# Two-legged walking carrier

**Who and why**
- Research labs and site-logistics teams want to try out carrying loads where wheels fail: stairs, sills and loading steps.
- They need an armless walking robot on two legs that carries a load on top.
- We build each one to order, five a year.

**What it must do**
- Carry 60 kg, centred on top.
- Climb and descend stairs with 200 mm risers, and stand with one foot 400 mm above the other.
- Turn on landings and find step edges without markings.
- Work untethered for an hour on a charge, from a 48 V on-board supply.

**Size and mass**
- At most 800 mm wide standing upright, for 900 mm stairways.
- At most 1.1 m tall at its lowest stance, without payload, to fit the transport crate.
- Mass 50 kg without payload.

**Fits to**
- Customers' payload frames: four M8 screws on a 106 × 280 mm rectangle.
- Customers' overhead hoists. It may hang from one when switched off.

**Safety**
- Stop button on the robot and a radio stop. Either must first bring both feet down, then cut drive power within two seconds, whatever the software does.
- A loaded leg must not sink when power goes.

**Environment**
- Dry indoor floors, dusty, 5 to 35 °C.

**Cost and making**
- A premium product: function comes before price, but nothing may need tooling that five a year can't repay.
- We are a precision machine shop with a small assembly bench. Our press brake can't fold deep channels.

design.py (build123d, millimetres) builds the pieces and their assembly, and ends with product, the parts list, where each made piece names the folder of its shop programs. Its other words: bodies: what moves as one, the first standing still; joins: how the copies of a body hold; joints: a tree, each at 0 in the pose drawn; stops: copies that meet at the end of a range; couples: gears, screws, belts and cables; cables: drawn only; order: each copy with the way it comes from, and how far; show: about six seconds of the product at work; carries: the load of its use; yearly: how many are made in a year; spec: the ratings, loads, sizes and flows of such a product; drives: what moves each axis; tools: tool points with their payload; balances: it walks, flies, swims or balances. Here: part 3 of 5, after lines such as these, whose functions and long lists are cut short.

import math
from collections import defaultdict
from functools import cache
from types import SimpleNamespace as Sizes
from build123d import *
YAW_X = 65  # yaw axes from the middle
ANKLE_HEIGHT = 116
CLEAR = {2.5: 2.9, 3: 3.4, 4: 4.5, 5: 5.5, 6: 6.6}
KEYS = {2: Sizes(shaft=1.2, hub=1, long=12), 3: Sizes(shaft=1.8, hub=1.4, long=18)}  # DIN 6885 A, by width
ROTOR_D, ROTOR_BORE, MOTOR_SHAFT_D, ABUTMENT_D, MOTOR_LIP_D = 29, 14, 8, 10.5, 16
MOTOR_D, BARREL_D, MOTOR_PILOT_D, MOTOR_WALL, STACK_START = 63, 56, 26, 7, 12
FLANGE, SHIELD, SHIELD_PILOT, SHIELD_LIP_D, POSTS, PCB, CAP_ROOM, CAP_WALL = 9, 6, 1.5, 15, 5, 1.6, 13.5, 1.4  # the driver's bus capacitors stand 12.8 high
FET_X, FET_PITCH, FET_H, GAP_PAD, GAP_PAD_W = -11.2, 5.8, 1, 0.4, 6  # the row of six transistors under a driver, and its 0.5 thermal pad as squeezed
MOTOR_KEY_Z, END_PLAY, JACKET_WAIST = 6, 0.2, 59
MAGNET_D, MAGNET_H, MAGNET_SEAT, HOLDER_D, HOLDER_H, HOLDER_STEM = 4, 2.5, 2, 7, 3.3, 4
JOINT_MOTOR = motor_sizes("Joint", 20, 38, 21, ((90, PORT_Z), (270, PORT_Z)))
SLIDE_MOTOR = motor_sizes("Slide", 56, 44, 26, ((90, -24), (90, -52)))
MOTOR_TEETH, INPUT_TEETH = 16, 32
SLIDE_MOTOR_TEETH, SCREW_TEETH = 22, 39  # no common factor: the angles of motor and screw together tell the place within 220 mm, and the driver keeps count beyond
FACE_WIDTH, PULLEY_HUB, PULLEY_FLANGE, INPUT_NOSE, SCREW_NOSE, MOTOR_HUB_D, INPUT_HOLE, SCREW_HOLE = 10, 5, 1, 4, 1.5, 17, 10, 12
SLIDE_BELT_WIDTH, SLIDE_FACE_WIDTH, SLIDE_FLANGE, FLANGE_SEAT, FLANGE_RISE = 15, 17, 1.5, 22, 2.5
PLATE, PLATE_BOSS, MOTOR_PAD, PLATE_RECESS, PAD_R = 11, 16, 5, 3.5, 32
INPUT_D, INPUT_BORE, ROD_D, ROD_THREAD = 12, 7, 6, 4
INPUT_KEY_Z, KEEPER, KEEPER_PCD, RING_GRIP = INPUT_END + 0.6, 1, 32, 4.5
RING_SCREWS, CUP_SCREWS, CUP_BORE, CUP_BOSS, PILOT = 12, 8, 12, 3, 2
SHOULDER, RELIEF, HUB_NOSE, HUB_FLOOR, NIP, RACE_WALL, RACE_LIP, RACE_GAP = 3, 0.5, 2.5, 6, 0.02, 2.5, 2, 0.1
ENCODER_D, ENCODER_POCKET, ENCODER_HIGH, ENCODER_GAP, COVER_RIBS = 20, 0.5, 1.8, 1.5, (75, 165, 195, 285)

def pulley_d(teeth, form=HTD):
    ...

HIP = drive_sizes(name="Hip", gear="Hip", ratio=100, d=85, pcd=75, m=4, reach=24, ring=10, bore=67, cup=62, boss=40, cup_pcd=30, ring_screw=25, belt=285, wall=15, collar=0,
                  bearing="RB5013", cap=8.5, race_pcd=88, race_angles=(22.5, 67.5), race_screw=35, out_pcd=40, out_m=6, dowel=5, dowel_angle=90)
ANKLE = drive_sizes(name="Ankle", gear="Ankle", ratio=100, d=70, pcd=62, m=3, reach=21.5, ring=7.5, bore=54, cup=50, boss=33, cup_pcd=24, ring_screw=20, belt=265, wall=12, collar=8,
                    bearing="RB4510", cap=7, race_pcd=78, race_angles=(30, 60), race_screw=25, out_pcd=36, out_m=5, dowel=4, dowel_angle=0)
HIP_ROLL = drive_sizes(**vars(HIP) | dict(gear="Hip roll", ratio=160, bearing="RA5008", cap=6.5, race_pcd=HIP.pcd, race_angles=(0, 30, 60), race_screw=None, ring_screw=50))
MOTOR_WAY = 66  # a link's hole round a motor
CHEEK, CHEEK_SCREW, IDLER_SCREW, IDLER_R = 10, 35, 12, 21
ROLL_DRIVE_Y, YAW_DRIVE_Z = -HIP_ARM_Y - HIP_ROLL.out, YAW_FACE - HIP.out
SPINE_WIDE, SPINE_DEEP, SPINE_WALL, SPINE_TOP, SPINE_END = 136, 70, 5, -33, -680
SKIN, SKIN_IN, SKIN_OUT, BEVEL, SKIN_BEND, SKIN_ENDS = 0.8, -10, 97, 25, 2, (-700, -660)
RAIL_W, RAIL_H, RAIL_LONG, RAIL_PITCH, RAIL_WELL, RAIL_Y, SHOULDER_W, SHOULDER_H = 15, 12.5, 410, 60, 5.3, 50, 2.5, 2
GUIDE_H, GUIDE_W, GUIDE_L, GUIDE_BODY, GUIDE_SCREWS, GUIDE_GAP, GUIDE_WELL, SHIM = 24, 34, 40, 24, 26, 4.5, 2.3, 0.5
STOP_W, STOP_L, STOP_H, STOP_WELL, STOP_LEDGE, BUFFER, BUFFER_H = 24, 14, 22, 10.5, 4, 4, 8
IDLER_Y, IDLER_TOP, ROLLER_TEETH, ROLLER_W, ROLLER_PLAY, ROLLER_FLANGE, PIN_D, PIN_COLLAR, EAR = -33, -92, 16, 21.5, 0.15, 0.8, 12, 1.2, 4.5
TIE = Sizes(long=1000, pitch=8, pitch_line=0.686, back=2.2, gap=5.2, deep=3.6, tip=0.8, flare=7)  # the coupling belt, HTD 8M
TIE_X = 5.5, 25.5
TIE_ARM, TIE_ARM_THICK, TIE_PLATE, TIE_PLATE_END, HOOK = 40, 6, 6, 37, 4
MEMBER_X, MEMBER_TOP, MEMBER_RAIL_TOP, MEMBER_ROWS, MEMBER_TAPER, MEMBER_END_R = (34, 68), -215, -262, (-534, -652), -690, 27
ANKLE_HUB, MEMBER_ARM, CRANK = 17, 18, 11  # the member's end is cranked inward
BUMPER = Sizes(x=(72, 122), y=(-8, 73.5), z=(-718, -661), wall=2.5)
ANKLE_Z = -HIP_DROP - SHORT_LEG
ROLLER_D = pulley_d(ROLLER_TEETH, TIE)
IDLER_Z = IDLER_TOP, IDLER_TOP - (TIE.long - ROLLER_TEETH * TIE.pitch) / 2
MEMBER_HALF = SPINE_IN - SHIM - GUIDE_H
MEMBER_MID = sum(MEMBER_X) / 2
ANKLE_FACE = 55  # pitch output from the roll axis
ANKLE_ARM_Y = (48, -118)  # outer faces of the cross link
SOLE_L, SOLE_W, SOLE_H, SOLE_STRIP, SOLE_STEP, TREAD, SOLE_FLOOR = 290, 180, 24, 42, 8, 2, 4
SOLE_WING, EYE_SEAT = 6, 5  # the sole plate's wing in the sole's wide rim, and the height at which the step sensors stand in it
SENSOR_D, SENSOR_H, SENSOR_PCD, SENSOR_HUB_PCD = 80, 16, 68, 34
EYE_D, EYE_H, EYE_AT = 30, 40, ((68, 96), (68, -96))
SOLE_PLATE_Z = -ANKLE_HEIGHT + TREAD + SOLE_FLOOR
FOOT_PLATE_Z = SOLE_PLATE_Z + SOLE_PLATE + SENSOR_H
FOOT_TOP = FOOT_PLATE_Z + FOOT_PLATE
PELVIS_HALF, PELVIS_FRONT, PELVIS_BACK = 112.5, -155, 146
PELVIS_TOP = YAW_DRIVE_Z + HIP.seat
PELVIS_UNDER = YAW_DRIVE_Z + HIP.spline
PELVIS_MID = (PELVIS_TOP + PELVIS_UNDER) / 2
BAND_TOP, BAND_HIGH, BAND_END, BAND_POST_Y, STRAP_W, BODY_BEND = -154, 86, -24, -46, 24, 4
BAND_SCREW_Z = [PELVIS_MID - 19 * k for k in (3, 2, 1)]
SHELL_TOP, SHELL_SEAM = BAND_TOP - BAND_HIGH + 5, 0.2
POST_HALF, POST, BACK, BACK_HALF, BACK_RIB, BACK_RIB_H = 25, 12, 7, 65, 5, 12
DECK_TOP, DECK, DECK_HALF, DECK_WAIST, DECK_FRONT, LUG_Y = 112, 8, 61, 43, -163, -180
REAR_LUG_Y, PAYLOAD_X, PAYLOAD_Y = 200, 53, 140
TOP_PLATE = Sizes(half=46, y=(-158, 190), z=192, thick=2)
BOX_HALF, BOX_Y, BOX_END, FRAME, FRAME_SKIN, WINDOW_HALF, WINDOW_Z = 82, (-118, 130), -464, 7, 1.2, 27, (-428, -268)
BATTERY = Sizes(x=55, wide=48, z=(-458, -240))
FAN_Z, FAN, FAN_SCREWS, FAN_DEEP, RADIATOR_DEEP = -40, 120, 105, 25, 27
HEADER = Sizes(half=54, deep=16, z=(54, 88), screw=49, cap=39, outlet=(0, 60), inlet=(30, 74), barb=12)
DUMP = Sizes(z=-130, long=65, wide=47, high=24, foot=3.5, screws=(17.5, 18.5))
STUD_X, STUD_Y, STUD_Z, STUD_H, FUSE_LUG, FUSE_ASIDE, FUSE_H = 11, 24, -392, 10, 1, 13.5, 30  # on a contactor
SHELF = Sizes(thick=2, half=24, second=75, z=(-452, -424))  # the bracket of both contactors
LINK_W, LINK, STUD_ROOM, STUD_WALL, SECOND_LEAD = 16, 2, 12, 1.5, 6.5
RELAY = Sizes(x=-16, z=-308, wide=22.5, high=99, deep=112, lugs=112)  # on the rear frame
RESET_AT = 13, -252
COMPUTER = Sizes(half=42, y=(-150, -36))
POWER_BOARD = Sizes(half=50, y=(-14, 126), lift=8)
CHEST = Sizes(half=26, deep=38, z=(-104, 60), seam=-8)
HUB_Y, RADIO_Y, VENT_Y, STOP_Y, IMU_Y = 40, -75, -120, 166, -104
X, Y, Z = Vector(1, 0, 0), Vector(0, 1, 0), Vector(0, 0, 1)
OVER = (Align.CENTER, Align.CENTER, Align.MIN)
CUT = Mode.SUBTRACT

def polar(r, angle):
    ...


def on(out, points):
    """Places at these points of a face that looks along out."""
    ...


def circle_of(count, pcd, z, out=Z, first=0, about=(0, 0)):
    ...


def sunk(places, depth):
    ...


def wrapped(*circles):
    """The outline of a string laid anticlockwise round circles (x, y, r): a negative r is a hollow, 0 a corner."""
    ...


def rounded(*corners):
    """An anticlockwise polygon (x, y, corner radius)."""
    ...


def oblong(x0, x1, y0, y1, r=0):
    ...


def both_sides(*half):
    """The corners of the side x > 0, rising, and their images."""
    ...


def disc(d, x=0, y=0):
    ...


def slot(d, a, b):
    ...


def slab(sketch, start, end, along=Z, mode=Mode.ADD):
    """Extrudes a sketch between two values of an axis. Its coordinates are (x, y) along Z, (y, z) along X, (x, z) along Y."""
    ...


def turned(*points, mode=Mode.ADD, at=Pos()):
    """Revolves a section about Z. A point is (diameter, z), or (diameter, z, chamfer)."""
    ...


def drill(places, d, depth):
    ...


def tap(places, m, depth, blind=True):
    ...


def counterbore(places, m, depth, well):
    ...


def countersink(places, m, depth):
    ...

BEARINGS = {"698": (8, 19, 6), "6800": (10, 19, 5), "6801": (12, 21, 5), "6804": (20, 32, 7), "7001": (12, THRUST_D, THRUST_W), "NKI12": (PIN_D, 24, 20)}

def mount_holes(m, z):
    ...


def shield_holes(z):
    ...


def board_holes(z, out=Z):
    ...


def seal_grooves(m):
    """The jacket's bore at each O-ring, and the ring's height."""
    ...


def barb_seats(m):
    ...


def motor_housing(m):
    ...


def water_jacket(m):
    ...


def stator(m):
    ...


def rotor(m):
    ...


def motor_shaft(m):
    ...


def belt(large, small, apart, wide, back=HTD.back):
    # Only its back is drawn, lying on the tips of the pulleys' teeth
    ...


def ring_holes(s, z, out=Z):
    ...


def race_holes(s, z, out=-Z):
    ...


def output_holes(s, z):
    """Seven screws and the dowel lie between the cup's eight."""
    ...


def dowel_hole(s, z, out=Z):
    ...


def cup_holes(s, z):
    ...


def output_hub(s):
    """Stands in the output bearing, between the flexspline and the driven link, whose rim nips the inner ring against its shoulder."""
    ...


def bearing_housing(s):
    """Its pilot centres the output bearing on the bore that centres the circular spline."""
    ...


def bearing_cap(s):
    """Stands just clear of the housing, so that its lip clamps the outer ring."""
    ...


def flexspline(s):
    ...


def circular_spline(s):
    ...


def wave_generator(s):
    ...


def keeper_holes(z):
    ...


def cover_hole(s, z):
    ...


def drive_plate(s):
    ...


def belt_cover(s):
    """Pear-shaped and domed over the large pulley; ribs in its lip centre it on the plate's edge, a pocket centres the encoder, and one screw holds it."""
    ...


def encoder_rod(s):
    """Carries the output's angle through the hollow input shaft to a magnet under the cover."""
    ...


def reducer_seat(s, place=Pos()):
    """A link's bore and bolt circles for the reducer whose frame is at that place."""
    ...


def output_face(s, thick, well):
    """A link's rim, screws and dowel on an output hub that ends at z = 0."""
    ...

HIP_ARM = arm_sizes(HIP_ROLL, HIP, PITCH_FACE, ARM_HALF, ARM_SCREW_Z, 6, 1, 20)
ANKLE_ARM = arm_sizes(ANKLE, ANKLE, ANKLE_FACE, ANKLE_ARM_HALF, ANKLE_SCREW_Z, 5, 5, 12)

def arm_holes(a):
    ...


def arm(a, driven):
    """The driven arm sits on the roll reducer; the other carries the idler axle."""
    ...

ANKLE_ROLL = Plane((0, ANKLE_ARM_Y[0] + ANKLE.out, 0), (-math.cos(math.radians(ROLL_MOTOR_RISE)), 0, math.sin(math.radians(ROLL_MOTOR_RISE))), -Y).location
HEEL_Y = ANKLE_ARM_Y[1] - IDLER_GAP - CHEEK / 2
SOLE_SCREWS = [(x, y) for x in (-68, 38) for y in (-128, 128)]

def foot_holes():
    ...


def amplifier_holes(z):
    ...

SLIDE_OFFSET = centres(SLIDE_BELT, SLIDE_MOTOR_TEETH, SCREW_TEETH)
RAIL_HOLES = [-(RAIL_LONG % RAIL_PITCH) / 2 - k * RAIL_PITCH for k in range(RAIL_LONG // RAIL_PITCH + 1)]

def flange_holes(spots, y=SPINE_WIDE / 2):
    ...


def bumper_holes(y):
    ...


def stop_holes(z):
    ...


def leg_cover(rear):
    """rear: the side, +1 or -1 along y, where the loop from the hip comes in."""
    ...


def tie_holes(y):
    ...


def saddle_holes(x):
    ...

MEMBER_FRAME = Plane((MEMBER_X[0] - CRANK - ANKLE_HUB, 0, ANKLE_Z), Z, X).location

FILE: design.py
@cache
def make_lower_member():
    """Drawn on the ankle's pitch output: x points up the leg and z outward."""
    top, taper, inner = MEMBER_TOP - ANKLE_Z, MEMBER_TAPER - ANKLE_Z, ANKLE_HUB + CRANK
    here, wall, outer, arm_face = MEMBER_FRAME.inverse(), 6, inner + MEMBER_X[1] - MEMBER_X[0], ANKLE_HUB + MEMBER_ARM
    rail_top, rail_edge = MEMBER_RAIL_TOP - ANKLE_Z, (inner + outer - RAIL_W) / 2
    catch = rail_top - RAIL_LONG - BUFFER
    with BuildPart() as member:
        slab(wrapped((0, 0, MEMBER_END_R), (taper, 20 - MEMBER_HALF, 20), (top - 2, 2 - MEMBER_HALF, 2), (top - 2, MEMBER_HALF - 2, 2), (taper, MEMBER_HALF - 20, 20)), ANKLE_HUB, outer)
        slab(oblong(taper, top + 1, -50, 50), 0, inner, mode=CUT)
        # Each rail lies against a shoulder. The horn at its end would meet the lowest guide block if the coupling belt broke.
        side, tip = MEMBER_HALF + SHOULDER_H, MEMBER_HALF + RAIL_H + 3
        horn = (MEMBER_HALF - 4, catch - 44, 0), (tip, catch - 8, 3), (tip, catch, 1)
        slab(Rot(0, 0, -90) * rounded(*both_sides(*horn, (MEMBER_HALF, catch, 4.2), (MEMBER_HALF, catch + 10, 0))), inner, rail_edge)
        slab(Rot(0, 0, -90) * rounded(*both_sides(*horn, (side, catch, 4.2), (side, rail_top - 8, 0), (MEMBER_HALF, rail_top, 0))), rail_edge - SHOULDER_W, rail_edge)
        for end, z in ((36, arm_face), (taper - 30, (arm_face + outer) / 2)):
            slab(oblong(-40, end, -50, 50), z, outer, mode=CUT)
        slab(disc(ANKLE.hub), 0, ANKLE_HUB)
        slab(disc(20), 0, arm_face - 12, mode=CUT)
        output_face(ANKLE, arm_face, 15)
        ribs = [taper + 2] + [rail_top + z + RAIL_PITCH / 2 for z in RAIL_HOLES[::-2]] + [top - 2]
        for start, end in zip(ribs, ribs[1:]):
            slab(oblong(start + 2, end - 2, wall - MEMBER_HALF, MEMBER_HALF - wall, 8.5), inner + 2.5, outer, mode=CUT)
            if end - start > 100:
                slab(oblong(start + 12, end - 12, -24, 24, 14), inner, outer, mode=CUT)
                first, second = start + RAIL_PITCH / 2, end - RAIL_PITCH / 2  # the walls stay thick at the rails' screws
                for a, b in ((start + 2, first - 6), (first + 6, second - 6), (second + 6, end - 2)):
                    slab(oblong(a, b, 3 - MEMBER_HALF, MEMBER_HALF - 3, 8.5), inner + 2.5, outer, mode=CUT)
        slab(oblong(42, taper - 4, -23, 23, 8.5), ANKLE_HUB + 4, outer, mode=CUT)
        slab(oblong(ribs[1] - 20, top + 20, -24, 24, 8.5), inner + 16, outer, mode=CUT)
        rails = flange_holes([(MEMBER_MID, MEMBER_RAIL_TOP + z) for z in RAIL_HOLES], MEMBER_HALF)
        ties = [Pos(0, 0, MEMBER_TOP - TIE_ARM / 2) * p for p in tie_holes(-MEMBER_HALF)]
        tap([here * p for p in rails + ties], 4, wall + 4, blind=False)
        tap(on(Z, [(0, 0, arm_face)]) + [here * p for p in saddle_holes(MEMBER_X[1])], 3, 7)
    return member.part


@cache
def make_ankle_cap():
    d = 2 * MEMBER_END_R
    with BuildPart() as cap:
        turned((0, 0), (12, 0), (12, 3.4), (d - 8, 2), (d - 4, 0), (d, 0), (d, 3.4, 1.5), (14, 5), (0, 5))
        counterbore(on(Z, [(0, 0, 5)]), 3, 5, 2)
    return cap.part


@cache
def make_guide_shim():
    """Fills the play that lets the lower stage in between the flanges."""
    with BuildPart() as shim:
        slab(oblong(-GUIDE_W / 2, GUIDE_W / 2, -GUIDE_BODY / 2, GUIDE_BODY / 2, 2), 0, SHIM)
        drill(on(Z, [(k * GUIDE_SCREWS / 2, 0, SHIM) for k in (1, -1)]), CLEAR[4], SHIM)
    return shim.part


@cache
def make_bumper():
    b, half = BUMPER, SPINE_WIDE / 2
    with BuildPart() as bumper:
        slab(oblong(*b.x, *b.y, 6), *b.z)
        slab(oblong(b.x[0] - 1, b.x[1] - b.wall, b.y[0] + b.wall, half, 3), b.z[0] + b.wall, b.z[1] - b.wall, mode=CUT)
        slab(oblong(38, b.x[0] + 8, half, b.y[1]), *b.z)
        drill(bumper_holes(b.y[1]), CLEAR[4], b.y[1] - half)
    return bumper.part


# ================================================================ body
YAW_SEATS = [Plane((side * YAW_X, 0, YAW_DRIVE_Z), Y, Z).location for side in (1, -1)]
DECK_UNDER = DECK_TOP - DECK
POST_Y = PELVIS_FRONT + POST / 2
FRAME_Y = BOX_Y[0] + FRAME / 2, BOX_Y[1] - FRAME / 2
FRAME_HALF = BOX_HALF - SKIN
SPACER_AT = [(x, y) for x in (-38, 38) for y in (-25, 136)]
SHELL_Z = (-280, -360, -440)
LAMP_AT = [(k * 66, BOX_END + 16) for k in (1, -1)]  # the rear frame has the main switch and the charge socket there
PANEL_THREAD = FRAME + 6.5


def post_holes(out, z):
    return on(out, [(x, POST_Y, z) for x in (-16, 16)])


def back_foot_holes(y):
    return on(Y, [(x, y, PELVIS_MID) for x in (-54, -18, 18, 54)])


def back_head_holes(z):
    return on(Z, [(x, PELVIS_BACK + BACK / 2, z) for x in (-45, 0, 45)])


def frame_head_holes(y, z):
    return on(Z, [(x, y, z) for x in (-60, 0, 60)])


def side_holes(half, spots):
    return [p for way in (1, -1) for p in on(way * X, [(way * half, y, z) for y, z in spots])]


def band_holes(half, strap=0):
    return side_holes(half + strap, [(BAND_POST_Y, PELVIS_MID)]) + side_holes(half, [(PELVIS_FRONT + 26, PELVIS_MID)])


def band_post_holes(half):
    return side_holes(half, [(BAND_POST_Y, z) for z in BAND_SCREW_Z])


def band_post_tops(z):
    return on(Z, [(way * (PELVIS_HALF - 5), BAND_POST_Y + y, z) for way in (1, -1) for y in (-10, 10)])


def imu_holes(z):
    return on(Z, [(x, IMU_Y + 16, z) for x in (-17, 17)])


@cache
def make_pelvis():
    """Houses both yaw reducers."""
    with BuildPart() as plate:
        slab(rounded(*both_sides((PELVIS_HALF, PELVIS_FRONT, BODY_BEND), (PELVIS_HALF, 30, 30), (104, 60, 30), (104, 108, 20), (78, PELVIS_BACK, 6))), PELVIS_UNDER, PELVIS_TOP)
        for place in YAW_SEATS:
            reducer_seat(HIP, place)
            slab(slot(MOTOR_WAY - 1, (place.position.X, HIP.offset - 1), (place.position.X, HIP.offset + 1)), PELVIS_UNDER, PELVIS_TOP, mode=CUT)
        for way in (1, -1):
            windows = [oblong(way * 24, way * 101, -108, -50, 16), oblong(way * 26, way * 101, PELVIS_FRONT + 5, -121, 9), oblong(way * 23, way * 49, 123, 141, 8.5), disc(17, way * 95, 48), disc(17, way * 76, 127)]
            slab(Sketch() + windows, PELVIS_UNDER, PELVIS_TOP, mode=CUT)
        for window in (oblong(-26, 26, 38, 118, 10), oblong(-15, 15, -56, 22, 10), oblong(-9, 9, -108, -76, 8.5), oblong(-12, 12, -139, -121, 8.5)):  # cables and hoses
            slab(window, PELVIS_UNDER, PELVIS_TOP, mode=CUT)
        drill(post_holes(-Z, PELVIS_UNDER), CLEAR[5], HIP.wall)
        for y in FRAME_Y:
            counterbore(frame_head_holes(y, PELVIS_TOP), 4, HIP.wall, 4.5)
        counterbore(band_post_tops(PELVIS_TOP), 4, HIP.wall, 4.5)
        tap(back_foot_holes(PELVIS_BACK), 5, 10.5)
        tap(band_holes(PELVIS_HALF), 4, 8.5)
        tap(imu_holes(PELVIS_TOP), 3, 7)
    return plate.part


def chest_holes(y):
    return on(Y, [(0, y, z) for z in (CHEST.z[0] + 8, CHEST.z[1] - 10)])


def camera_holes(y):
    return on(Y, [(0, y, z) for z in (-66, -12)])


@cache
def make_front_post():
    front, back = PELVIS_FRONT, PELVIS_FRONT + POST
    with BuildPart() as post:
        slab(oblong(-POST_HALF, POST_HALF, PELVIS_TOP, DECK_UNDER), front, back, Y)
        for start, end in ((-142, -108), (62, 86)):
            slab(oblong(-10, 10, start, end, 8), front, back, Y, CUT)
        for way in (1, -1):
            slab(oblong(way * 6, way * 21, -102, 2, 6), front + 2, back, Y, CUT)
            slab(oblong(way * 12, way * (POST_HALF + 6), -27, 27, 6), back - 4.5, back, Y, CUT)  # the roll drive's cover passes here as the foot turns in
        slab(slot(22, (0, 10), (0, 30)), front, back, Y, CUT)
        tap(post_holes(-Z, PELVIS_TOP) + post_holes(Z, DECK_UNDER), 5, 13)
        counterbore(chest_holes(back) + camera_holes(back), 3, POST, 4)
    return post.part


def header_holes(y):
    return on(-Y, [(way * HEADER.screw, y, sum(HEADER.z) / 2) for way in (1, -1)])


def dump_holes(y):
    return on(Y, [(i * DUMP.screws[0], y, DUMP.z + k * DUMP.screws[1]) for i in (1, -1) for k in (1, -1)])


def fan_holes(y):
    return on(Y, [(i * FAN_SCREWS / 2, y, FAN_Z + k * FAN_SCREWS / 2) for i in (1, -1) for k in (1, -1)])


@cache
def make_back_plate():
    """Stands under the deck's rear end and carries the cooling and the brake resistor; its ribs stay the deck fore and aft."""
    front, back, neck, shoulder = PELVIS_BACK, PELVIS_BACK + BACK, DECK_HALF - 6, FAN_Z + FAN / 2
    with BuildPart() as plate:
        slab(rounded(*both_sides((BACK_HALF, PELVIS_UNDER, 0), (BACK_HALF, shoulder, 0), (neck, shoulder + 16, 10), (neck, DECK_UNDER, 0))), front, back, Y)
        for way in (1, -1):
            slab(oblong(way * (BACK_HALF - BACK_RIB), way * BACK_HALF, PELVIS_UNDER, shoulder), back, back + BACK_RIB_H, Y)
            slab(oblong(way * 27, way * 56, PELVIS_TOP + 3, FAN_Z - FAN / 2, 9), front, back, Y, CUT)
        slab(disc(FAN - 6, 0, FAN_Z), front, back, Y, CUT)
        slab(oblong(-43, 43, shoulder + 4, DECK_UNDER - 13, 10), front, back, Y, CUT)
        drill(back_foot_holes(back), CLEAR[5], BACK)
        drill(header_holes(front), CLEAR[4], BACK)
        countersink(fan_holes(back), 4, BACK)
        tap(dump_holes(back), 4, BACK, blind=False)
        tap(back_head_holes(DECK_UNDER), 4, 9.5)
    return plate.part


def computer_holes(out, z):
    return on(out, [(x, y, z) for x in (-30, 30) for y in (COMPUTER.y[0] + 22, COMPUTER.y[1] - 10)])


def power_holes(z):
    b = POWER_BOARD
    return on(Z, [(way * x, y, z) for way in (-1, 1) for x, y in ((DECK_WAIST - 4, b.y[0] + 5), (b.half - 5, b.y[1] - 5))])


@cache
def make_deck():
    """A payload's frame stands on four M8, 106 x 280, centred over the hips. Its tongues take a two-leg sling; its waist clears the pitch motors as the legs roll out."""
    half, waist, back = DECK_HALF, DECK_WAIST, PELVIS_BACK + BACK
    with BuildPart() as deck:
        slab(rounded(*both_sides((24, LUG_Y - 24, 23), (24, DECK_FRONT, 6), (half, DECK_FRONT, 6), (half, -72, 12), (waist, -48, 12), (waist, 48, 12), (half, 72, 12), (half, back, 4),
                                 (24, back, 8.5), (15, REAR_LUG_Y + 16, 14))), DECK_UNDER, DECK_TOP)
        drill(on(Z, [(0, y, DECK_TOP) for y in (LUG_Y, REAR_LUG_Y)]), 14, DECK)
        for half, start, end in ((46, -120, -54), (31, -37, 54), (36, 61, 130), (49, 74, 113)):
            slab(oblong(-half, half, start, end, 12), DECK_UNDER, DECK_TOP, mode=CUT)
        counterbore(post_holes(Z, DECK_TOP), 5, DECK, 5.2)
        drill(back_head_holes(DECK_TOP), CLEAR[4], DECK)
        drill(computer_holes(Z, DECK_TOP) + on(Z, [(x, y, DECK_TOP) for x, y in SPACER_AT]), CLEAR[4], DECK)
        tap(power_holes(DECK_TOP), 3, DECK, blind=False)
        tap(on(Z, [(i * PAYLOAD_X, k * PAYLOAD_Y, DECK_TOP) for i in (1, -1) for k in (1, -1)]), 8, DECK, blind=False)
    return deck.part


def hub_holes(z):
    return on(-Z, [(x, HUB_Y, z) for x in (-22, 22)])


def radio_holes(z):
    return on(-Z, [(x, RADIO_Y, z) for x in (-20, 20)])


@cache
def make_top_plate():
    t = TOP_PLATE
    with BuildPart() as plate:
        slab(oblong(-t.half, t.half, *t.y, 6), 0, t.thick)
        drill(on(Z, [(x, y, t.thick) for x, y in SPACER_AT]) + computer_holes(Z, t.thick), CLEAR[4], t.thick)
        drill(hub_holes(0), CLEAR[3], t.thick)
        drill(radio_holes(0), CLEAR[3], t.thick)
        drill(on(Z, [(0, STOP_Y, t.thick)]), 22.3, t.thick)  # 22 mm panel hole for the stop button
        slab(slot(22, (-11, VENT_Y), (11, VENT_Y)), 0, t.thick, mode=CUT)
        for y in (HUB_Y - 54, HUB_Y + 54):
            slab(slot(12, (-22, y), (22, y)), 0, t.thick, mode=CUT)
    return plate.part


@cache
def make_spacer(m, flats, length):
    with BuildPart() as spacer:
        with BuildSketch():
            RegularPolygon(flats / 2, 6, major_radius=False)
        extrude(amount=length)
        drill(on(Z, [(0, 0, length)]) + on(-Z, [(0, 0, 0)]), m, 12)
    return spacer.part


@cache
def make_sleeve():
    with BuildPart() as sleeve:
        slab(disc(6) - disc(3.2), 0, POWER_BOARD.lift)
    return sleeve.part


@cache
def make_power_board():
    b = POWER_BOARD
    with BuildPart() as board:
        slab(oblong(-b.half, b.half, *b.y, 3), 0, PCB)
        drill(power_holes(PCB), 3.2, PCB)
    return board.part


@cache
def make_computer():
    c, high = COMPUTER, TOP_PLATE.z - DECK_TOP
    with BuildPart() as case:
        slab(oblong(-c.half, c.half, *c.y, 4), 0, high)
        for way in (1, -1):
            for k in range(6):
                slab(oblong(way * (c.half - 3), way * (c.half + 1), c.y[0] + 8, c.y[1] - 8), 12 + 10 * k, 17 + 10 * k, mode=CUT)
        drill(computer_holes(Z, high) + computer_holes(-Z, 0), 4, 9)
        slab(oblong(-26, 26, RADIO_Y - 6, RADIO_Y + 6), high - 4, high, mode=CUT)
    return case.part


@cache
def make_bus_hub():
    with BuildPart() as hub:
        slab(oblong(-34, 34, HUB_Y - 42, HUB_Y + 42, 4), 0, 12)
        for x in (-24, -8, 8, 24):
            for y in (-20, 20):
                slab(oblong(x - 6, x + 6, HUB_Y + y - 5, HUB_Y + y + 5), 12, 20)
        drill(hub_holes(0), 3, 6)
    return hub.part


@cache
def make_radio():
    with BuildPart() as radio:
        slab(oblong(-29, 29, RADIO_Y - 26, RADIO_Y + 26, 6), 0, 18)
        chamfer(radio.edges().group_by(Axis.Z)[-1], 2)
        slab(oblong(-22, 22, RADIO_Y - 27, RADIO_Y - 23), 3, 13, mode=CUT)
        drill(radio_holes(0), 3, 6)
    return radio.part


@cache
def make_stop_button():
    with BuildPart() as button:
        turned((0, -34), (22, -34), (22, 0), (29, 0), (29, 6), (20, 6), (20, 18), (38, 18), (38, 26, 3), (20, 31), (0, 32))
    return button.part


@cache
def make_stop_nut():
    with BuildPart() as nut:
        slab(disc(29) - disc(22), 0, 6)
    return nut.part


@cache
def make_imu():
    with BuildPart() as unit:
        slab(oblong(-22, 22, IMU_Y + 2, IMU_Y + 32, 2), 0, 3)
        slab(oblong(-12, 12, IMU_Y + 2, IMU_Y + 32, 2), 3, 14)
        drill(imu_holes(3), CLEAR[3], 3)
    return unit.part


@cache
def make_chest_cover():
    c, back = CHEST, PELVIS_FRONT
    front = back - c.deep
    side = lambda wall: rounded((back + wall, c.z[0] + wall, 0), (back + wall, c.z[1] - wall, 0), (front + 6 + wall, c.z[1] - wall, 8 - wall), (front + 6 + wall, 8 - wall / 2, 4), (front + wall, -wall / 2, 4),
                                (front + wall, c.z[0] + 30, 20), (front + 12 + wall, c.z[0] + wall, 8 - wall))
    with BuildPart() as cover:
        slab(side(0), -c.half, c.half, X)
        slab(side(2), 2 - c.half, c.half - 2, X, CUT)
        for hole in chest_holes(back):
            slab(oblong(-5, 5, back - 12, back), hole.position.Z - 8 + 4 * (hole.position.Z > 0), hole.position.Z + 4 + 5 * (hole.position.Z > 0))
        drill(chest_holes(back), 4, 6)
        slab(oblong(-11, 11, -78, -14, 6), front - 1, front + 8, Y, CUT)
        slab(oblong(-c.half, c.half, front, back) - oblong(0.5 - c.half, c.half - 0.5, front + 0.5, back), c.seam, c.seam + 1.2, mode=CUT)
        drill(chest_lamps(), 5.1, 4)
    return cover.part


def chest_lamps():
    return on(-Y, [(x, PELVIS_FRONT - CHEST.deep + 6, 22) for x in (-12, 12)])


@cache
def make_insert():
    with BuildPart() as insert:
        slab(disc(4) - disc(3), -4, 0)
    return insert.part


@cache
def make_camera():
    with BuildPart() as camera:
        slab(oblong(-13, 13, -84, 4, 10), PELVIS_FRONT, PELVIS_FRONT - 27, Y)
        with Locations(*on(-Y, [(0, PELVIS_FRONT - 27, z) for z in (-68, -46, -24)])):
            Cylinder(6, 3, align=OVER)
        drill(camera_holes(PELVIS_FRONT), 3, 6)
    return camera.part


@cache
def make_lamp():
    with BuildPart() as lamp:
        turned((0, 0), (5.8, 0), (5.8, 1), (5, 1), (5, 8.6, 1.8), (0, 8.6))
    return lamp.part


@cache
def make_beacon():
    with BuildPart() as lamp:
        turned((0, -PANEL_THREAD), (12, -PANEL_THREAD), (12, 0), (20, 0), (20, 9, 4), (0, 9))
    return lamp.part


def panel_part(*face):
    """A switch or socket for a 12 mm panel hole, with its terminals behind; face: its section in front."""
    with BuildPart() as part:
        turned((0, -PANEL_THREAD - 6), (9, -PANEL_THREAD - 6), (9, -PANEL_THREAD), (12, -PANEL_THREAD), (12, 0), (16, 0), *face)
    return part.part


@cache
def make_band():
    section = lambda more, end: rounded((-PELVIS_HALF - more, end, 0), (-PELVIS_HALF - more, PELVIS_FRONT - more, BODY_BEND + more), (PELVIS_HALF + more, PELVIS_FRONT - more, BODY_BEND + more), (PELVIS_HALF + more, end, 0))
    with BuildPart() as band:
        slab(section(SKIN, BAND_END) - section(0, BAND_END + 1), BAND_TOP - BAND_HIGH, BAND_TOP)
        drill(band_holes(PELVIS_HALF + SKIN) + band_post_holes(PELVIS_HALF + SKIN), CLEAR[4], SKIN)
    return band.part


@cache
def make_band_strap():
    """Lies under the column of screws at each end of the band."""
    with BuildPart() as strap:
        slab(oblong(-STRAP_W / 2, STRAP_W / 2, BAND_TOP - BAND_HIGH, BAND_TOP, 2), 0, SKIN)
        drill(on(Z, [(0, z, SKIN) for z in (PELVIS_MID, *BAND_SCREW_Z)]), CLEAR[4], SKIN)
    return strap.part


@cache
def make_band_post():
    """Drawn with its outer face on x = 0, under the pelvis."""
    end = BAND_TOP - BAND_HIGH - PELVIS_UNDER
    with BuildPart() as post:
        slab(rounded(*both_sides((6, end, 2), (6, -16, 4.5), (15, -16, 2), (15, 0, 0))), -10, 0, X)
        tap(on(X, [(0, 0, z - PELVIS_UNDER) for z in BAND_SCREW_Z]), 4, 10, blind=False)
        tap(on(Z, [(-5, y, 0) for y in (-10, 10)]), 4, 11)
    return post.part


def battery_holes(y, out):
    return on(out, [(way * BATTERY.x, y, z) for way in (1, -1) for z in (BATTERY.z[0] + 34, BATTERY.z[1] - 14)])


def pump_holes(y, out):
    return on(out, [(x, y, BOX_END + 20) for x in (-14, 14)])


def box_frame():
    """What the front and the back of the battery box share; the outer face is y = 0."""
    half, end = FRAME_HALF, BOX_END + SKIN
    slab(rounded(*both_sides((half, end, BODY_BEND), (half, PELVIS_UNDER, 0))), 0, FRAME, Y)
    for way in (1, -1):
        slab(oblong(way * 5, way * 74, -242, PELVIS_UNDER - 14, 8), 0, FRAME, Y, CUT)
        slab(oblong(way * 30, way * 73, -417, -261, 8), FRAME_SKIN, FRAME, Y, CUT)
        slab(oblong(way * 22, way * 56, end + 5, -433, 8), FRAME_SKIN, FRAME, Y, CUT)
    countersink(battery_holes(0, -Y) + pump_holes(0, -Y), 4, FRAME)
    drill(on(-Y, [(x, 0, z) for x, z in LAMP_AT]), 12.2, FRAME)
    tap(frame_head_holes(FRAME / 2, PELVIS_UNDER), 4, 11)
    tap(side_holes(half, [(FRAME / 2, z) for z in SHELL_Z]), 3, 6)


@cache
def make_box_frame():
    with BuildPart() as frame:
        box_frame()
        slab(oblong(-WINDOW_HALF, WINDOW_HALF, *WINDOW_Z, 5), 0, FRAME, Y, CUT)
        slab(oblong(-44, 44, WINDOW_Z[1] + 8, -246, 6), FRAME_SKIN, FRAME, Y, CUT)
    return frame.part


def relay_holes(y):
    return on(Y, [(RELAY.x, y, RELAY.z + way * RELAY.lugs / 2) for way in (1, -1)])


def stud_cover_hole(y):
    return on(-Y, [(-STUD_X, y, STUD_Z + STUD_ROOM / 2)])


@cache
def make_rear_frame():
    """Closed over the contactors and the safety relay."""
    with BuildPart() as frame:
        box_frame()
        for span in ((-435, STUD_Z), (STUD_Z + STUD_ROOM, RELAY.z - RELAY.lugs / 2 - 5), (RELAY.z - RELAY.lugs / 2 + 5, RESET_AT[1] - 11)):
            slab(oblong(-WINDOW_HALF, WINDOW_HALF, *span, min(8, (span[1] - span[0]) / 2 - 1)), FRAME_SKIN, FRAME, Y, CUT)
        drill(on(-Y, [(RESET_AT[0], 0, RESET_AT[1])]), 12.2, FRAME)
        drill(stud_cover_hole(0), CLEAR[3], FRAME)
        tap(relay_holes(FRAME), 4, FRAME, blind=False)
    return frame.part


def shell_holes():
    return side_holes(BOX_HALF, [(y, z) for y in FRAME_Y for z in SHELL_Z])


@cache
def make_box_shell():
    # Two halves that meet under the box: one U is too deep for the brake
    section = lambda less, z: rounded((SHELL_SEAM - less, BOX_END + less, 0), (BOX_HALF - less, BOX_END + less, BODY_BEND + SKIN - less), (BOX_HALF - less, z, 0), (SHELL_SEAM - less, z, 0))
    with BuildPart() as shell:
        slab(section(0, SHELL_TOP) - section(SKIN, SHELL_TOP + 1), BOX_Y[0] - 1, BOX_Y[1] + 1, Y)
        drill(shell_holes(), CLEAR[3], SKIN)
        drill(on(-Z, [(14, sum(BOX_Y) / 2 + y, BOX_END) for y in (-56, 56)]), 8, SKIN)  # drains
    return shell.part


def battery_ends():
    half = (BOX_Y[1] - BOX_Y[0]) / 2 - FRAME
    return [p for way in (1, -1) for p in on(way * Y, [(0, way * half, z) for z in (BATTERY.z[0] + 34, BATTERY.z[1] - 14)])]


@cache
def make_battery():
    half = (BOX_Y[1] - BOX_Y[0]) / 2 - FRAME
    with BuildPart() as pack:
        slab(oblong(-BATTERY.wide / 2, BATTERY.wide / 2, *BATTERY.z, 3), -half, half, Y)
        for way in (1, -1):
            slab(oblong(-30, 30, way * (half - 14), way * half), BATTERY.z[0], BATTERY.z[0] + 26, mode=CUT)
        drill(battery_ends(), 4, 10)
    return pack.part


@cache
def make_pump():
    """Its mounting face is y = 0; the contactor has the same holes."""
    with BuildPart() as pump:
        slab(oblong(-24, 24, 0, 56, 4), BOX_END + 8, -350)
        drill(pump_holes(0, -Y), 4, 10)
        with Locations(*on(Y, [(0, 56, -368)])):
            Cylinder(2.2, 12, align=OVER)
    return pump.part


@cache
def make_tank():
    """Sealed, and always full: the loop is filled at the header tank."""
    with BuildPart() as tank:
        slab(oblong(-22, 22, 2, 54, 8), -350, -272)
        slab(disc(4.4, 0, 42), -272, -260)
    return tank.part


@cache
def make_header_tank():
    """With the legs run out it is the loop's highest point, where it is filled and its air collects."""
    t, face = HEADER, PELVIS_BACK + BACK
    with BuildPart() as tank:
        slab(oblong(-t.half, t.half, *t.z, 4), face, face + t.deep, Y)
        slab(disc(t.deep - 1, t.cap, face + t.deep / 2), t.z[1], t.z[1] + 10)
        with Locations(*on(-Y, [(x, face, z) for x, z in (t.outlet, t.inlet)])):
            Cylinder(2.2, t.barb, align=OVER)
        drill(header_holes(face), 4, 7)
    return tank.part


@cache
def make_brake_resistor():
    d, face = DUMP, PELVIS_BACK + BACK
    with BuildPart() as resistor:
        slab(oblong(face, face + d.foot, d.z - d.wide / 2, d.z + d.wide / 2) + oblong(face, face + d.high, d.z - 13.5, d.z + 13.5, 2), -d.long / 2, d.long / 2, X)
        for k in range(-2, 3):
            slab(oblong(face + d.high - 3, face + d.high, d.z + 4 * k - 1, d.z + 4 * k + 1), -d.long / 2, d.long / 2, X, CUT)
        slab(disc(4, face + d.high / 2, d.z), -d.long / 2 - 8, d.long / 2 + 8, X)
        drill(dump_holes(face + d.foot), CLEAR[4], d.foot)
    return resistor.part


def studs(z):
    return on(Z, [(way * STUD_X, STUD_Y, z) for way in (1, -1)])


@cache
def make_contactor():
    with BuildPart() as contactor:
        slab(oblong(-22, 22, 0, 46, 4), BOX_END + 8, STUD_Z)
        with Locations(*studs(STUD_Z)):
            Cylinder(4, STUD_H, align=OVER)
        drill(pump_holes(0, -Y), 4, 10)
    return contactor.part


# Seen from the rear frame's inner face: the two contactors, and their studs in the order in which the current passes them.
CONTACTORS = Pos(0, SHELF.thick, 0), Pos(SHELF.half, SHELF.second, 0) * Rot(0, 0, 90)
PACKS_STUD, *LINK_STUDS, BUS_STUD = [tuple((place * stud).position)[:2] for place, way in zip(CONTACTORS, (1, -1)) for stud in studs(0)[::way]]
SHELF_END = SHELF.second + 22


@cache
def make_contactor_bracket():
    """Is clamped under the first contactor and reaches forward to carry the second."""
    s = SHELF
    section = lambda more: rounded((-s.half, s.thick - more, 0), (s.half + more, s.thick - more, s.thick + more), (s.half + more, SHELF_END, 0), (-s.half, SHELF_END, 0))
    with BuildPart() as bracket:
        slab(section(s.thick) - section(0), *s.z)
        drill([place * hole for place in CONTACTORS for hole in pump_holes(-s.thick, -Y)], CLEAR[4], s.thick)
    return bracket.part


@cache
def make_link_bar():
    """Joins the contactors in series: 32 mm2 for 120 A."""
    with BuildPart() as bar:
        slab(slot(LINK_W, *LINK_STUDS), 0, LINK)
        drill(on(Z, [(*stud, LINK) for stud in LINK_STUDS]), 8.4, LINK)
    return bar.part


@cache
def make_stud_cover():
    """Three closed cells, for the packs' stud, the link and the bus's stud. It is threaded on the leads before their lugs are bolted."""
    (x, y), top, r = PACKS_STUD, STUD_Z + STUD_ROOM + STUD_WALL, LINK_W / 2 + 0.8
    cells = lambda more: wrapped((x, y - FUSE_ASIDE, 5.6 + more), (x, y, r + more), (x, y + SECOND_LEAD, 4 + more), (x, y, r + more)) + slot(2 * (r + more), *LINK_STUDS) + disc(2 * (r + more), *BUS_STUD)
    with BuildPart() as cover:
        slab(cells(STUD_WALL + 1) + oblong(-STUD_X - 4, 4 - STUD_X, 0, y), STUD_Z, top)
        slab(cells(0), STUD_Z, top - STUD_WALL, mode=CUT)
        slab(slot(6.4, (x, y), (x, y + SECOND_LEAD)) + disc(10.4, x, y - FUSE_ASIDE) + disc(8.4, *BUS_STUD), STUD_Z, top, mode=CUT)
        drill(stud_cover_hole(0), 4, 6)
    return cover.part


@cache
def make_safety_relay():
    """Its terminals are along its top and its underside, and it is screwed on by its two lugs."""
    r = RELAY
    with BuildPart() as relay:
        slab(oblong(0, r.deep - 30, r.z - r.high / 2, r.z + r.high / 2, 1) + oblong(0, r.deep, r.z - r.high / 2 + 14, r.z + r.high / 2 - 14, 1), r.x - r.wide / 2, r.x + r.wide / 2, X)
        slab(slot(10, *[(r.x, hole.position.Z) for hole in relay_holes(0)]), 0, 2, Y)
        drill(relay_holes(2), CLEAR[4], 2)
    return relay.part


@cache
def make_logic_fuse():
    """Its lug goes on the packs' stud, so that no thin wire lies ahead of it."""
    with BuildPart() as fuse:
        slab(wrapped((0, 0, 8), (0, -FUSE_ASIDE, 5)) - disc(8.4), 0, FUSE_LUG)
        slab(disc(10, 0, -FUSE_ASIDE), FUSE_LUG, FUSE_H)
    return fuse.part


@cache
def make_fan():
    front = PELVIS_BACK - FAN_DEEP
    with BuildPart() as fan:
        slab(oblong(-FAN / 2, FAN / 2, FAN_Z - FAN / 2, FAN_Z + FAN / 2, 6) - disc(FAN - 4, 0, FAN_Z), front, PELVIS_BACK, Y)
        slab(disc(42, 0, FAN_Z), front + 2, PELVIS_BACK, Y)
        for angle in range(0, 180, 45):
            x, z = polar(FAN / 2 - 2.5, angle + 22.5)
            slab(slot(4, (x, FAN_Z + z), (-x, FAN_Z - z)), PELVIS_BACK - 3, PELVIS_BACK, Y)
        drill(fan_holes(PELVIS_BACK), CLEAR[4], FAN_DEEP)
    return fan.part


@cache
def make_radiator():
    back = PELVIS_BACK - FAN_DEEP
    with BuildPart() as radiator:
        slab(oblong(-FAN / 2, FAN / 2, FAN_Z - FAN / 2 - 10, FAN_Z + FAN / 2 + 18, 5), back - RADIATOR_DEEP, back, Y)
        for k in range(-5, 6):
            slab(oblong(9 * k - 3, 9 * k + 3, FAN_Z - 48, FAN_Z + 48), back - RADIATOR_DEEP, back, Y, CUT)
        with Locations(*on(Z, [(x, back - RADIATOR_DEEP / 2, FAN_Z + FAN / 2 + 18) for x in (-44, 44)])):
            Cylinder(2.2, 10, align=OVER)
        drill(fan_holes(back), 4, 9)
    return radiator.part


# ================================================================ the pieces that share a design
@cache
def make_joint_motor_housing():
    return motor_housing(JOINT_MOTOR)


@cache
def make_joint_water_jacket():
    return water_jacket(JOINT_MOTOR)


@cache
def make_joint_motor_shaft():
    return motor_shaft(JOINT_MOTOR)


@cache
def make_slide_motor_housing():
    return motor_housing(SLIDE_MOTOR)


@cache
def make_slide_water_jacket():
    return water_jacket(SLIDE_MOTOR)


@cache
def make_slide_motor_shaft():
    return motor_shaft(SLIDE_MOTOR)


@cache
def make_hip_drive_plate():
    return drive_plate(HIP)


@cache
def make_hip_belt_cover():
    return belt_cover(HIP)


@cache
def make_hip_encoder_rod():
    return encoder_rod(HIP)


@cache
def make_hip_arm():
    return arm(HIP_ARM, driven=True)


@cache
def make_hip_idler_arm():
    return arm(HIP_ARM, driven=False)


@cache
def make_ankle_drive_plate():
    return drive_plate(ANKLE)


@cache
def make_ankle_belt_cover():
    return belt_cover(ANKLE)


@cache
def make_ankle_encoder_rod():
    return encoder_rod(ANKLE)


@cache
def make_ankle_arm():
    return arm(ANKLE_ARM, driven=True)


@cache
def make_ankle_idler_arm():
    return arm(ANKLE_ARM, driven=False)


@cache
def make_left_leg_cover():
    return leg_cover(1)


@cache
def make_right_leg_cover():
    return leg_cover(-1)


@cache
def make_joint_motor_stator():
    return stator(JOINT_MOTOR)


@cache
def make_joint_motor_rotor():
    return rotor(JOINT_MOTOR)


@cache
def make_slide_motor_stator():
    return stator(SLIDE_MOTOR)


@cache
def make_slide_motor_rotor():
    return rotor(SLIDE_MOTOR)


@cache
def make_hip_flexspline():
    return flexspline(HIP)


@cache
def make_hip_circular_spline():
    return circular_spline(HIP)


@cache
def make_hip_wave_generator():
    return wave_generator(HIP)


@cache
def make_hip_belt():
    return belt(pulley_d(INPUT_TEETH), pulley_d(MOTOR_TEETH), HIP.offset, FACE_WIDTH - 1)


@cache
def make_ankle_flexspline():
    return flexspline(ANKLE)


@cache
def make_ankle_circular_spline():
    return circular_spline(ANKLE)


@cache
def make_ankle_wave_generator():
    return wave_generator(ANKLE)


@cache
def make_ankle_belt():
    return belt(pulley_d(INPUT_TEETH), pulley_d(MOTOR_TEETH), ANKLE.offset, FACE_WIDTH - 1)


@cache
def make_hip_output_hub():
    return output_hub(HIP)


@cache
def make_hip_bearing_housing():
    return bearing_housing(HIP)


@cache
def make_hip_bearing_cap():
    return bearing_cap(HIP)


@cache
def make_hip_roll_output_hub():
    return output_hub(HIP_ROLL)

@cache
def make_hip_roll_bearing_housing():
    return bearing_housing(HIP_ROLL)


@cache
def make_hip_roll_bearing_cap():
    return bearing_cap(HIP_ROLL)


@cache
def make_ankle_output_hub():
    return output_hub(ANKLE)


@cache
def make_ankle_bearing_housing():
    return bearing_housing(ANKLE)


@cache
def make_ankle_bearing_cap():
    return bearing_cap(ANKLE)


@cache
def make_main_switch():
    return panel_part((16, 2), (9, 2), (9, 4, 1), (0, 4))


@cache
def make_charge_socket():
    return panel_part((16, 3), (9, 3), (9, -6), (0, -6))


@cache
def make_slide_belt():
    return belt(pulley_d(SCREW_TEETH), pulley_d(SLIDE_MOTOR_TEETH), SLIDE_OFFSET, SLIDE_BELT_WIDTH)


@cache
def make_coupling_belt():
    return belt(ROLLER_D, ROLLER_D, IDLER_Z[0] - IDLER_Z[1], TIE_X[1] - TIE_X[0], TIE.back)


# ================================================================ putting it together
PLACES = defaultdict(list)  # piece: where its copies are
BODIES = defaultdict(list, body=[])
JOINS, JOINTS, COUPLES, DRIVES, STOPS, CABLES = [], [], [], [], [], []
FLIP = Rot(180, 0, 0)
SCREW_NAMES = {"cap": "Screw", "button": "Button screw", "sunk": "Countersunk screw", "set": "Set screw"}


def point(frame, p=(0, 0, 0)):
    return [round(v, 4) for v in (frame * Pos(*p)).position]


def heading(frame, way=Z):
    return [round(v, 6) for v in (frame * Pos(*way)).position - frame.position]


class Bench:
    """The steps of one assembly. Places and ways are given in its frame; copies belong to its body unless another is named."""

    def __init__(self, name, frame, body, steps=None):
        self.name, self.frame, self.body, self.steps = name, frame, body, [] if steps is None else steps

    def at(self, frame, body=None):
        """The same assembly, seen from another frame."""
        return Bench(self.name, self.frame * frame, body or self.body, self.steps)

    def aside(self, name, frame=Pos(), body=None):
        return Bench(name, self.frame * frame, body or self.body)

    def copy(self, piece, place=Pos(), body=None):
        PLACES[piece].append(self.frame * place)
        name = f"{piece}-{len(PLACES[piece])}"
        BODIES[body or self.body].append(name)
        return name

    def step(self, copies, way, travel, **words):
        self.steps.append({"put": copies, "from": heading(self.frame, way), "travel": travel, **words})

    def put(self, piece, way=Z, travel=30, place=Pos(), body=None, **words):
        name = self.copy(piece, place, body)
        self.step([name], way, travel, **words)
        return name

    def lay(self, piece, place=Pos()):
        name = self.copy(piece, place)
        self.steps.append({"put": [name], "in_place": "wound"})
        return name

    def take(self, group, way, travel, **words):
        self.steps.append({"group": group.name, "steps": group.steps})
        self.step(["@" + group.name], way, travel, **words)

    def screws(self, m, length, places, kind="cap", body=None):
        by_way = defaultdict(list)
        for place in places:
            by_way[tuple(heading(place))].append(self.copy(f"{SCREW_NAMES[kind]} M{m}x{length}", place, body))
        for way, names in by_way.items():
            self.step(names, way, length + 2)

    def bearing(self, number, place, way, travel, inner=None, outer=None):
        rings = [self.copy(f"Bearing {number} inner ring", place, inner), self.copy(f"Bearing {number} outer ring", place, outer)]
        self.step(rings, way, travel)
        return rings


def hinge(name, frame, fixed, moves, span=None, way=Z):
    JOINTS.append({"name": name, "type": "hinge", "on": fixed, "moves": moves, "at": point(frame), "axis": heading(frame, way), **({"range": span} if span else {})})


def fit_magnet(bench, shaft):
    """bench stands on the shaft's end."""
    holder = bench.put("Magnet holder", Z, 8)
    JOINS.extend([[holder, shaft, "glue"], [bench.put("Encoder magnet", Z, 6, Pos(0, 0, HOLDER_H - MAGNET_SEAT)), holder, "glue"]])


def build_motor(bench, name, m, cooled, turn):
    """A servo motor with its driver, in the frame of its face. turn: where the plugs look."""
    spin, spun = f"{name} rotor", Rot(0, 0, 60)
    b = bench.aside(f"{name} motor")
    housing = b.put(f"{m.name} motor housing")
    stator_copy = b.put(f"{m.name} motor stator", -Z, 20 - m.rear)
    front = b.bearing("698", Pos(0, 0, -MOTOR_WALL), -Z, 10 - m.rear, inner=spin)
    r = b.aside(f"{name} rotor shaft", spun, spin)
    shaft = r.put(f"{m.name} motor shaft")
    rotor_copy = r.put(f"{m.name} motor rotor", -Z, m.stack + 20)
    fit_magnet(r.at(Pos(0, 0, m.shaft_end) * FLIP), shaft)
    b.take(r, -Z, m.nose + 10 - m.rear)
    e = b.aside(f"{name} end shield", Pos(0, 0, m.rear) * Rot(0, 0, turn))
    shield = e.put("End shield")
    rear = e.bearing("698", Pos(0, 0, SHIELD_PILOT - BEARINGS["698"][2]), Z, 10, inner=spin)
    guide = e.put("Lead guide", -Z, 12, Pos(0, 0, -SHIELD))
    pad = e.put("Gap pad", -Z, 5, Pos(0, 0, FET_H - SHIELD - POSTS))
    b.take(e, -Z, 15)
    b.screws(2.5, 8, sunk(shield_holes(m.rear - SHIELD), 3))
    top = b.at(Pos(0, 0, m.board) * Rot(0, 0, turn) * FLIP)
    top.put("Driver board", Z, 10)
    top.put("Motor cap", Z, 22)
    top.screws(2.5, 8, board_holes(PCB + 2))
    JOINS.extend([[stator_copy, housing, "glue"], [rotor_copy, shaft, "glue"], [guide, shield, "glue"], [pad, shield, "glue"], [front[0], shaft, "press"], [rear[0], shaft, "press"], [front[1], housing, "press"], [rear[1], shield, "press"]])
    if cooled is not None:
        for piece, (_, z) in zip(("Nose O-ring", "Jacket O-ring"), seal_grooves(m)):
            b.lay(piece, Pos(0, 0, z))
        j = b.at(Rot(0, 0, cooled))
        j.put(f"{m.name} water jacket", Z, m.nose + 5 - m.rear)
        for place in barb_seats(m):
            j.at(place).put("Hose barb", Z, 6)
    hinge(spin, b.frame, bench.body, spin)
    return Sizes(group=b, by=[stator_copy, rotor_copy], spin=spin, spun=spun, plug=top.frame, frame=b.frame, barbs=[b.frame * Rot(0, 0, cooled or 0) * p for p in barb_seats(m)], body=bench.body, m=m, turn=turn)


def fit_key(bench, wide, d, z, out=Z):
    """out: toward the shaft's end. Returns how far from the axis its set screw's head stands."""
    key = bench.copy(f"Key {wide}x{wide}x{KEYS[wide].long}", Pos(d / 2, 0, z))
    bench.steps.append({"put": [key], "path": [heading(bench.frame, 4 * X), heading(bench.frame, 40 * out)]})
    return d / 2 - KEYS[wide].shaft + wide + 4


def fit_motor_pulley(bench, motor, piece, flanges=()):
    """bench stands in the motor's frame. flanges: the places of those that are pressed on it."""
    head = fit_key(bench.at(motor.spun, motor.spin), 2, MOTOR_SHAFT_D, MOTOR_KEY_Z)
    b = bench.at(motor.spun * Pos(0, 0, MOTOR_PAD + 0.5), motor.spin)
    if flanges:
        g = b.aside(f"{motor.spin} pulley")
        pulley = g.put(piece)
        JOINS.extend([g.at(place).put("Pulley flange", Z, 10), pulley, "press"] for place in flanges)
        b.take(g, Z, 30)
    else:
        pulley = b.put(piece, Z, 25)
    screw = b.copy(f"{SCREW_NAMES['set']} M3x4", on(X, [(head, 0, PULLEY_HUB / 2)])[0])
    b.steps.append({"put": [screw], "path": [heading(b.frame, 18 * X), heading(b.frame, 40 * Z)]})
    return pulley


def fit_large_pulley(bench, piece, hub, head):
    pulley = bench.put(piece, Z, 40)
    bench.screws(3, 4, on(X, [(head, 0, hub + PULLEY_HUB / 2)]), "set")
    return pulley


def fit_output_bearing(bench, name, s, output, driven, way=Z):
    """The crossed-roller bearing on its hub and in its housing, with the flexspline on it. output: the driven link's frame."""
    own = bench.frame.inverse() * output * Pos(0, 0, -s.out)
    o = bench.aside(f"{name} output bearing")
    hub = o.put(f"{s.gear} output hub", place=own, body=driven)
    inner, _ = o.bearing(s.bearing, Pos(0, 0, SHOULDER), Z, 20, inner=driven)
    dowel = o.put(f"Dowel {s.dowel}x12", Z, 10, own * dowel_hole(s, s.out - 6)[0], driven)
    o.put(f"{s.gear} bearing housing", -Z, 20)
    o.put(f"{s.gear} bearing cap", Z, 15)
    cup = o.put(f"{s.gear} flexspline", -Z, 20, own, driven)
    o.at(own, driven).screws(s.out_m, 12, cup_holes(s, -CUP_BOSS))
    bench.take(o, way, 45)
    JOINS.extend([[dowel, hub, "press"], [inner, hub, "press"]])
    return Sizes(own=own, driven=driven, cup=cup)


def build_drive(bench, name, s, output, cooled=None, turn=0, cover_piece=None):
    """Builds the rest of a reducer, with its motor and belt, into the link that is on the bench."""
    own, driven, cup, spin = output.own, output.driven, output.cup, f"{name} input"
    if s.race_screw:
        bench.screws(s.m, s.race_screw, sunk(race_holes(s, s.back), s.m + 0.2))
    bench.put(f"{s.gear} circular spline", -Z, 20)
    p = bench.aside(f"{name} drive plate")
    plate = p.put(f"{s.name} drive plate")
    wide = BEARINGS["6801"][2]
    bearings = [p.bearing("6801", Pos(0, 0, s.plate - PLATE_RECESS - k * wide), Z, 16, inner=spin) for k in (2, 1)]
    p.put("Bearing keeper", Z, 10, Pos(0, 0, s.plate - PLATE_RECESS))
    p.screws(3, 6, keeper_holes(s.plate - PLATE_RECESS + KEEPER), "button")
    shaft = p.put("Input shaft", Z, 40, Pos(0, 0, s.plate), spin)
    generator = p.put(f"{s.gear} wave generator", Z, 12, Pos(0, 0, s.plate), spin)
    head = fit_key(p.at(Pos(0, 0, s.plate), spin), 2, INPUT_D, INPUT_KEY_Z, -Z)
    large = fit_large_pulley(p.at(Pos(0, 0, s.teeth) * FLIP, spin), "Input pulley", FACE_WIDTH + PULLEY_FLANGE, head)
    face = p.at(Pos(s.offset, 0, s.pad) * FLIP)
    motor = build_motor(face, name, JOINT_MOTOR, cooled, turn)
    face.take(motor.group, -Z, 30)
    face.screws(4, 12, mount_holes(JOINT_MOTOR, MOTOR_PAD))
    small = fit_motor_pulley(face, motor, "Motor pulley")
    bench.take(p, -Z, 68)
    bench.screws(s.m, s.ring_screw, sunk(ring_holes(s, s.face, -Z), PLATE - RING_GRIP))
    band = bench.lay(f"{s.name} belt", Pos(0, 0, s.teeth - FACE_WIDTH + 0.5))
    rod = bench.put(f"{s.name} encoder rod", -Z, 80, own, driven)
    magnet = bench.put("Encoder magnet", -Z, 5, Pos(0, 0, s.head - 1 - MAGNET_H), driven)
    c = bench.aside(f"{name} cover")
    cover = c.put(cover_piece or f"{s.name} belt cover")
    encoder = c.put("Joint encoder", Z, 40, Pos(0, 0, s.shelf - ENCODER_POCKET))
    bench.take(c, -Z, 35)
    bench.screws(3, 10, cover_hole(s, s.face - 5.5))
    JOINS.extend([[generator, shaft, "press"], [magnet, rod, "glue"], [encoder, cover, "glue"]] + [j for i, o in bearings for j in ([i, shaft, "press"], [o, plate, "press"])])
    hinge(spin, bench.frame, bench.body, spin)
    COUPLES.append({"follows": motor.spin, "drive": spin, "between": [small, large], "belt": band})
    motor.couple = {"follows": spin, "drive": name, "ratio": -s.ratio, "between": [generator, cup], "unit": True}
    motor.drive, motor.s = bench.frame, s
    return motor


def hip_drive(bench, name, s, output, driven, turn=0):
    return build_drive(bench, name, s, fit_output_bearing(bench, name, s, output, driven), 0, turn)


def axis(name, motor, frame, way, fixed, moves, span, now, rated, peak, speed):
    """A driven hinge. span and now are counted from standing upright."""
    hinge(name, frame, fixed, moves, [span[0] - now, span[1] - now], way)
    along = sum(a * b for a, b in zip(heading(frame, way), heading(motor.drive)))
    sense = round(along) * (1 if motor.body == fixed else -1)
    COUPLES.insert(0, {**motor.couple, "ratio": -motor.s.ratio * sense})
    DRIVES.append({"joint": name, "by": motor.by, "rated": rated, "peak": peak, "speed": speed})


def fit_idler_arm(bench, name, piece, a):
    """bench stands in the arm's frame."""
    g = bench.aside(name)
    plate = g.put(piece)
    axle = g.put("Idler axle", -Z, 15, FLIP)
    JOINS.append([axle, plate, "press"])
    bench.take(g, -Z, 15)
    bench.screws(a.m, a.length, sunk(arm_holes(a), a.well))
    return axle


def idler_cheek(bench, name, piece, axle, link):
    g = bench.aside(name)
    cheek = g.put(piece)
    inner, outer = g.bearing("6804", Pos(0, 0, -BEARINGS["6804"][2]), Z, 12, inner=link)
    JOINS.extend([[outer, cheek, "press"], [inner, axle, "press"]])
    return g


def build_ankle(side, cross, foot, member):
    link, sole_body, name = f"{side} ankle link", f"{side} foot", f"{side} ankle"
    a = Bench(name, cross, link)
    pitch_at = Plane((ANKLE_FACE - ANKLE.out, 0, 0), -Y, X).location
    front_at, rear_at = Plane((0, ANKLE_ARM_Y[0], 0), X, -Y).location, Plane((0, ANKLE_ARM_Y[1], 0), X, Y).location
    a.put("Ankle ring", place=pitch_at)
    a.put("Ankle arm", Y, 10, front_at)
    a.at(front_at).screws(5, ANKLE_ARM.length, sunk(arm_holes(ANKLE_ARM), ANKLE_ARM.well))
    f = Bench(name, foot, sole_body, a.steps)
    roll_output = fit_output_bearing(f.at(ANKLE_ROLL), f"{name} roll", ANKLE, cross * front_at, link, -Z)
    a.at(front_at).screws(5, 16, output_holes(ANKLE, 5))
    pitch_output = fit_output_bearing(a.at(pitch_at), f"{name} pitch", ANKLE, member * MEMBER_FRAME, f"{side} lower member")
    pitch = build_drive(a.at(pitch_at), f"{name} pitch", ANKLE, pitch_output, turn=120, cover_piece="Dark belt cover")
    f.put("Foot cheek", Y, 45)
    roll = build_drive(f.at(ANKLE_ROLL), f"{name} roll", ANKLE, roll_output, turn=240)
    axle = fit_idler_arm(a.at(rear_at), f"{name} idler arm", "Ankle idler arm", ANKLE_ARM)
    f.take(idler_cheek(f.at(Plane((0, HEEL_Y + CHEEK / 2, 0), -Z, Y).location), f"{side} heel", "Heel cheek", axle, link), -Y, 12)
    p = f.aside(f"{side} foot plate")
    p.put("Foot plate")
    p.put("Force sensor", -Z, 10, Pos(0, 0, FOOT_PLATE_Z - SENSOR_H))
    p.screws(5, 16, circle_of(6, SENSOR_HUB_PCD, FOOT_TOP))
    p.put("Foot amplifier", Z, 10, Pos(0, 0, FOOT_TOP))
    p.screws(3, 12, amplifier_holes(FOOT_PLATE_Z))
    f.take(p, -Z, 45)
    f.screws(5, 16, foot_holes())
    u = f.aside(f"{side} sole plate", Pos(0, 0, SOLE_PLATE_Z))
    plate = u.put("Sole plate")
    for x, y in EYE_AT:
        JOINS.append([u.put("Step sensor", Z, 15, Pos(x, y, EYE_SEAT)), plate, "glue"])
    f.take(u, -Z, 70)
    f.at(Pos(0, 0, SOLE_PLATE_Z)).screws(5, 12, sunk(circle_of(6, SENSOR_PCD, 0, -Z), 5.5))
    sole = f.put("Sole", -Z, 30, Pos(0, 0, SOLE_PLATE_Z - SOLE_FLOOR))
    f.at(Pos(0, 0, SOLE_PLATE_Z - SOLE_FLOOR)).screws(4, 12, on(-Z, [(x, y, 0) for x, y in SOLE_SCREWS]), "sunk")
    JOINS.append([f.put("Tread", -Z, 10, Pos(0, 0, -ANKLE_HEIGHT)), sole, "glue"])
    return a, pitch, roll


def fit_rail(bench, place, rows, carried_by):
    """A rail with its two guide blocks; rows: their places along it."""
    b = bench.at(place)
    b.put("Rail", Y, 20)
    b.screws(4, 12, sunk(on(Y, [(0, RAIL_H, z) for z in RAIL_HOLES]), RAIL_WELL))
    return [b.put("Guide block", Z, GUIDE_L - z, Pos(0, 0, z), carried_by) for z in rows[::-1]][::-1]


def fit_stop(bench, name):
    g = bench.aside(name)
    block, buffer = g.put("Stop block"), g.put("Buffer", -X, 5)
    bench.take(g, Z, 25)
    bench.screws(4, 16, sunk(stop_holes(STOP_H), STOP_WELL))
    JOINS.append([buffer, block, "glue"])
    return buffer


def roller_frame(z, way):
    return Plane((SPINE_WALL, IDLER_Y, z), way * Z, X).location


def fit_roller(b, wheel, washer=False):
    """b stands on the web, under the roller."""
    r = b.aside(wheel, body=wheel)
    roller = r.put("Belt roller")
    rings = r.bearing("NKI12", Pos(0, 0, PIN_COLLAR), Z, 25, inner=b.body)
    if washer:
        r.put("Roller washer", -Z, 5, body=b.body)
    b.take(r, Z, 30)
    JOINS.append([rings[1], roller, "press"])
    hinge(wheel, b.frame, b.body, wheel)
    return wheel, roller
